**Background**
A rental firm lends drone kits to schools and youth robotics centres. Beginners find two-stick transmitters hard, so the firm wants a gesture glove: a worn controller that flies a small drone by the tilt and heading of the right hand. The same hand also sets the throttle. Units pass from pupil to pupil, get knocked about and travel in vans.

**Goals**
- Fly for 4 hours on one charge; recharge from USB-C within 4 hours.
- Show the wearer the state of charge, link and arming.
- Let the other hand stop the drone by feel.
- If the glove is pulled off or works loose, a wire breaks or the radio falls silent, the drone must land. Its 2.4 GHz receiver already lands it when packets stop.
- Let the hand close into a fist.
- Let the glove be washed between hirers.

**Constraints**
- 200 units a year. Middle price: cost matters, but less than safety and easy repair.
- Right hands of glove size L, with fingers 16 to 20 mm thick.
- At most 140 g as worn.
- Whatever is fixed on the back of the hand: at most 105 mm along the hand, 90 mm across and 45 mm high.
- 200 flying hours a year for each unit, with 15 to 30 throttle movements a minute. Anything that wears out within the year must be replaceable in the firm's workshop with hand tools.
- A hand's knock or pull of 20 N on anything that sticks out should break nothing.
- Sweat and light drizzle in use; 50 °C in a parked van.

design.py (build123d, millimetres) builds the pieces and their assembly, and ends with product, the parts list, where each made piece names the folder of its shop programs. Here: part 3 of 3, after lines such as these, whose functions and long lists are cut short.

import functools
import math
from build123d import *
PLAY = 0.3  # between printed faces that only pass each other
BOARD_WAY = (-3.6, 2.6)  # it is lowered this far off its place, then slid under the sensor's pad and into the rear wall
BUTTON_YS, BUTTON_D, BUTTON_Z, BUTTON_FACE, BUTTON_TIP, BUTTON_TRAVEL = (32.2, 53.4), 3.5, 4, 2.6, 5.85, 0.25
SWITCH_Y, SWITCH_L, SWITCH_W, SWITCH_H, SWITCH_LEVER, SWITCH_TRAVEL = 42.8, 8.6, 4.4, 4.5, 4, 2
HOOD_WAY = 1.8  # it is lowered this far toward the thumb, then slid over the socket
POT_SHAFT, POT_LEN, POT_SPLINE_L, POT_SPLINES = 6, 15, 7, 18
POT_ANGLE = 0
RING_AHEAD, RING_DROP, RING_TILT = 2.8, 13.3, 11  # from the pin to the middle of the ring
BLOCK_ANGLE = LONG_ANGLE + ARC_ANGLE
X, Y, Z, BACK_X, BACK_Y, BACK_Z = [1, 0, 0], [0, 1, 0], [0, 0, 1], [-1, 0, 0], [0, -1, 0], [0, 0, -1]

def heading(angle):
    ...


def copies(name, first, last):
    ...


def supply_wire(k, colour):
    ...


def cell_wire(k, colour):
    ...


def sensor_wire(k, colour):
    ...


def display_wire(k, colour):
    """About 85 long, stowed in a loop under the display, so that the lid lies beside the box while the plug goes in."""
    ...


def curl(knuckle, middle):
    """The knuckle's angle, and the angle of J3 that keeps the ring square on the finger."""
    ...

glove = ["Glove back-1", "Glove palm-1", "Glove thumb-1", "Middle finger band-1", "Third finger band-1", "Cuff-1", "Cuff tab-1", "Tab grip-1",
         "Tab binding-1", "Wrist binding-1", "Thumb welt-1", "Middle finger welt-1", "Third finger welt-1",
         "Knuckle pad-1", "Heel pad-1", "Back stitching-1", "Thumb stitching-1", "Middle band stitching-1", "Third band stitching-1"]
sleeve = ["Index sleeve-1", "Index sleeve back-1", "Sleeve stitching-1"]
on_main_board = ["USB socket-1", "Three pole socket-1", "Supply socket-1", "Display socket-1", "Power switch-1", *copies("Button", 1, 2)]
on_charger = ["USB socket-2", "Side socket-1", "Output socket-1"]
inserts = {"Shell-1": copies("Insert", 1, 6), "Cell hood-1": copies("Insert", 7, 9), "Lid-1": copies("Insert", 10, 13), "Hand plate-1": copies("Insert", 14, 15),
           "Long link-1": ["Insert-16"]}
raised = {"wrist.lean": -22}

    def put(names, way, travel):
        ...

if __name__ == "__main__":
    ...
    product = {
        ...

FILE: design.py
        # Rails
        #   VUSB  4.7 V 0.4 A, from either USB-C socket through a Schottky diode each, to the TP4056 charger, which gives the cell 255 mA
        #   VBAT  3.4 to 4.2 V 0.4 A peak, from the protected cell by the cell lead to a 0.75 A resettable fuse on the charger board, then by the supply lead to the main board
        #   VSYS  VBAT through a MOSFET; while a charger is plugged in that is off and VUSB feeds the load, so that charging ends
        #   3V3   3.3 V 0.6 A, from an AP2112K on VSYS, which the power switch enables; 140 mA on average. It sags once the cell is under 3.5 V:
        #         the controller warns at 3.6 V, and lands the drone at 3.4 V
        #   2V5   2.5 V 0.3 mA, from a second AP2112K, for the potentiometer alone; it holds while 3V3 is over 2.6 V
        # Inputs and outputs of the ESP32-C3, which sends the commands by its 2.4 GHz radio
        #   J1 potentiometer, throttle: sensor lead (2V5, wiper, GND) to IO0; 1.25 V at idle, which is mid-track, and 1.55 V at full.
        #     A finger gives 1.15 to 1.69 V. J1's stops give 1.08 and 1.75 V, and are stored in calibration; within 3 degrees (25 mV) of either,
        #     or beyond it, the controller lands the drone and won't arm. That is a ring off the finger (the spring takes the link through idle
        #     to the lift stop), a link forced down, a lifted wiper or an open lead (0 V by a pull-down), or a broken ground (2.4 V).
        #     The controller keeps a count of strokes in its flash memory, and from 100,000 won't arm until a new potentiometer is calibrated
        #   BNO055 gyroscope, accelerometer and magnetometer: on the main board; I2C on IO4 and IO5, interrupt IO6, reset IO7
        #   display: display lead (GND, 3V3, SCL, SDA)
        #   programming port: D- and D+ to IO18 and IO19, clamped to GND by a TVS array at the socket
        #   arm button, red: IO3; held for two seconds at idle it arms the drone, and any press stops it
        #   zero button, heeded only while disarmed: IO20; link lamp: IO10; cell voltage: IO1
        #   cell thermistor: third core of the cell lead to the charger; supply lead: VBAT, GND, VUSB and the charge lamp
        "cables": [
            *[supply_wire(k, colour) for k, colour in enumerate(("red", "black", "orange", "yellow"))],
            *[cell_wire(k, colour) for k, colour in enumerate(("red", "black", "white"))],
            *[sensor_wire(k, colour) for k, colour in enumerate(("red", "white", "black"))],  # curling turns the wiper toward the first lug
            *[display_wire(k, colour) for k, colour in enumerate(("black", "red", "yellow", "blue"))],
        ],
        "order": [
            {"put": ["Hand plate-1"]},
            put(inserts["Hand plate-1"], X, 10),
            {"group": "charger", "steps": [{"put": ["Charger board-1"]}, put(on_charger, X, 10)]},
            put("@charger", X, 15),
            put(copies("Board screw", 4, 5), X, 10),
            put("Cell pad-1", BACK_X, 10),
            {"put": ["Cell-1", "Cell protection-1"], "path": [[-1, 0, 0], [0, 0, 25]]},
            put(["Three pole plug-2", "Supply plug-2"], Y, 10),  # each plug comes crimped on its lead, the grommet threaded on
            {"group": "main board", "steps": [{"put": ["Main board-1"]}, put([*on_main_board, "Switch lever-1", *copies("Button plunger", 1, 2)], Z, 10)]},
            {"group": "controller", "steps": [
                {"put": ["Shell-1"]},
                put(copies("Insert", 1, 3), Z, 30),
                put(copies("Insert", 4, 6), BACK_Z, 10),
                {"put": ["@main board"], "path": [[BOARD_WAY[0], 0, 0], [0, BOARD_WAY[1], 0], [0, 0, 30]]},
                put(copies("Board screw", 1, 3), Z, 30),
                {"put": ["Potentiometer-1", "Potentiometer shaft-1"], "path": [[0, POT_LEN + PLAY, 0], [0, 0, 25]]},
                put("Panel washer-1", BACK_Y, 15),
                put("Panel nut-1", BACK_Y, 15),
                put("Stop cap-1", X, 10),
            ]},
            put("@controller", Z, 30),
            put(copies("Plate screw", 1, 3), BACK_Z, 10),
            put(["Three pole plug-1", "Supply plug-1", "Grommet-1"], Z, 25),
            {"put": copies("Cable tie", 1, 2), "in_place": "tied"},
            {"group": "hood", "steps": [{"put": ["Cell hood-1"]}, put(inserts["Cell hood-1"], BACK_Z, 10)]},
            {"put": ["@hood"], "path": [[0, -HOOD_WAY, 0], [0, 0, 30]]},
            put(copies("Plate screw", 4, 6), BACK_Z, 10),
            put("Seam band-1", Z, 10),
            {"group": "lid", "steps": [
                {"put": ["Lid-1"]},
                put(inserts["Lid-1"], BACK_Z, 10),
                put("Bezel-1", Z, 10),
                put(["Light guide-1", "Display gasket-1"], BACK_Z, 10),
                put(["Display board-1", "Display glass-1"], BACK_Z, 25),
                put(copies("Display screw", 1, 4), BACK_Z, 25),
            ]},
            put("Display plug-1", Z, 25),
            put("@lid", Z, 30),
            put(copies("Lid screw", 1, 4), BACK_Z, 35),
            {"group": "linkage", "steps": [
                {"put": ["Long link-1"]},
                put("Insert-16", heading(POT_ANGLE - 90), 10),
                put("Cross pin-1", heading(POT_ANGLE), 15),
                put("Elbow block-1", heading(BLOCK_ANGLE + 90), 15),
                put("Short link-1", heading(BLOCK_ANGLE - 90), 15),
                put("Hinge pin-1", Y, 15),
                put("Finger ring-1", heading(RING_TILT - 90), 15),
                put("Hinge pin-2", Y, 20),
                {"put": ["Ring strap-1"], "in_place": "threaded"},
                put("Return spring-1", Y, 15),
            ]},
            put("@linkage", BACK_Y, 30),  # on the shaft set to mid-track; the spring's leg is held past the lift stop and, 2 mm short of home, drawn round under the hub into its slot
            put("Set screw-1", heading(POT_ANGLE - 90), 10),
            put(["Hook tape-1", "Loop tape-1"], BACK_Z, 10),  # the loop half is sewn to the glove beforehand
            put([*glove, *sleeve], BACK_Z, 30),
            put(["Hand-1", "Index finger root-1", "Index finger tip-1", "Forearm-1"], X, 200),  # the wearer opens the cuff tab, and closes the ring's strap last
        ],
        "show": [
            {"move": {"power": SWITCH_TRAVEL}, "light": True, "seconds": 0.3},
            {"move": {"zero": BUTTON_TRAVEL}, "seconds": 0.2},
            {"move": {"zero": 0}, "seconds": 0.1},
            {"move": {"arm": BUTTON_TRAVEL}, "seconds": 0.2},
            {"move": raised | {"arm": 0}, "seconds": 0.8},  # pitch
            {"move": raised | curl(52, 23), "seconds": 1},  # full throttle
            {"move": raised | curl(85, 90), "seconds": 0.6},  # on into a fist
            {"move": raised | curl(52, 23), "seconds": 0.5},
            {"move": raised | curl(0, 0), "seconds": 0.7},
            {"move": raised | {"wrist.turn": 20}, "seconds": 0.8},  # roll
            {"move": {"wrist.lean": 0, "wrist.turn": 0}, "seconds": 0.8},
            {"move": {"wrist.tilt": -12}, "seconds": 0.6},  # heading
            {"move": {"wrist.tilt": 0}, "seconds": 0.6},
        ],
        "stands": False,
        "spec": {"grams": 130, "volts": 3.7, "watts": 0.52, "run_hours": 4},
    }
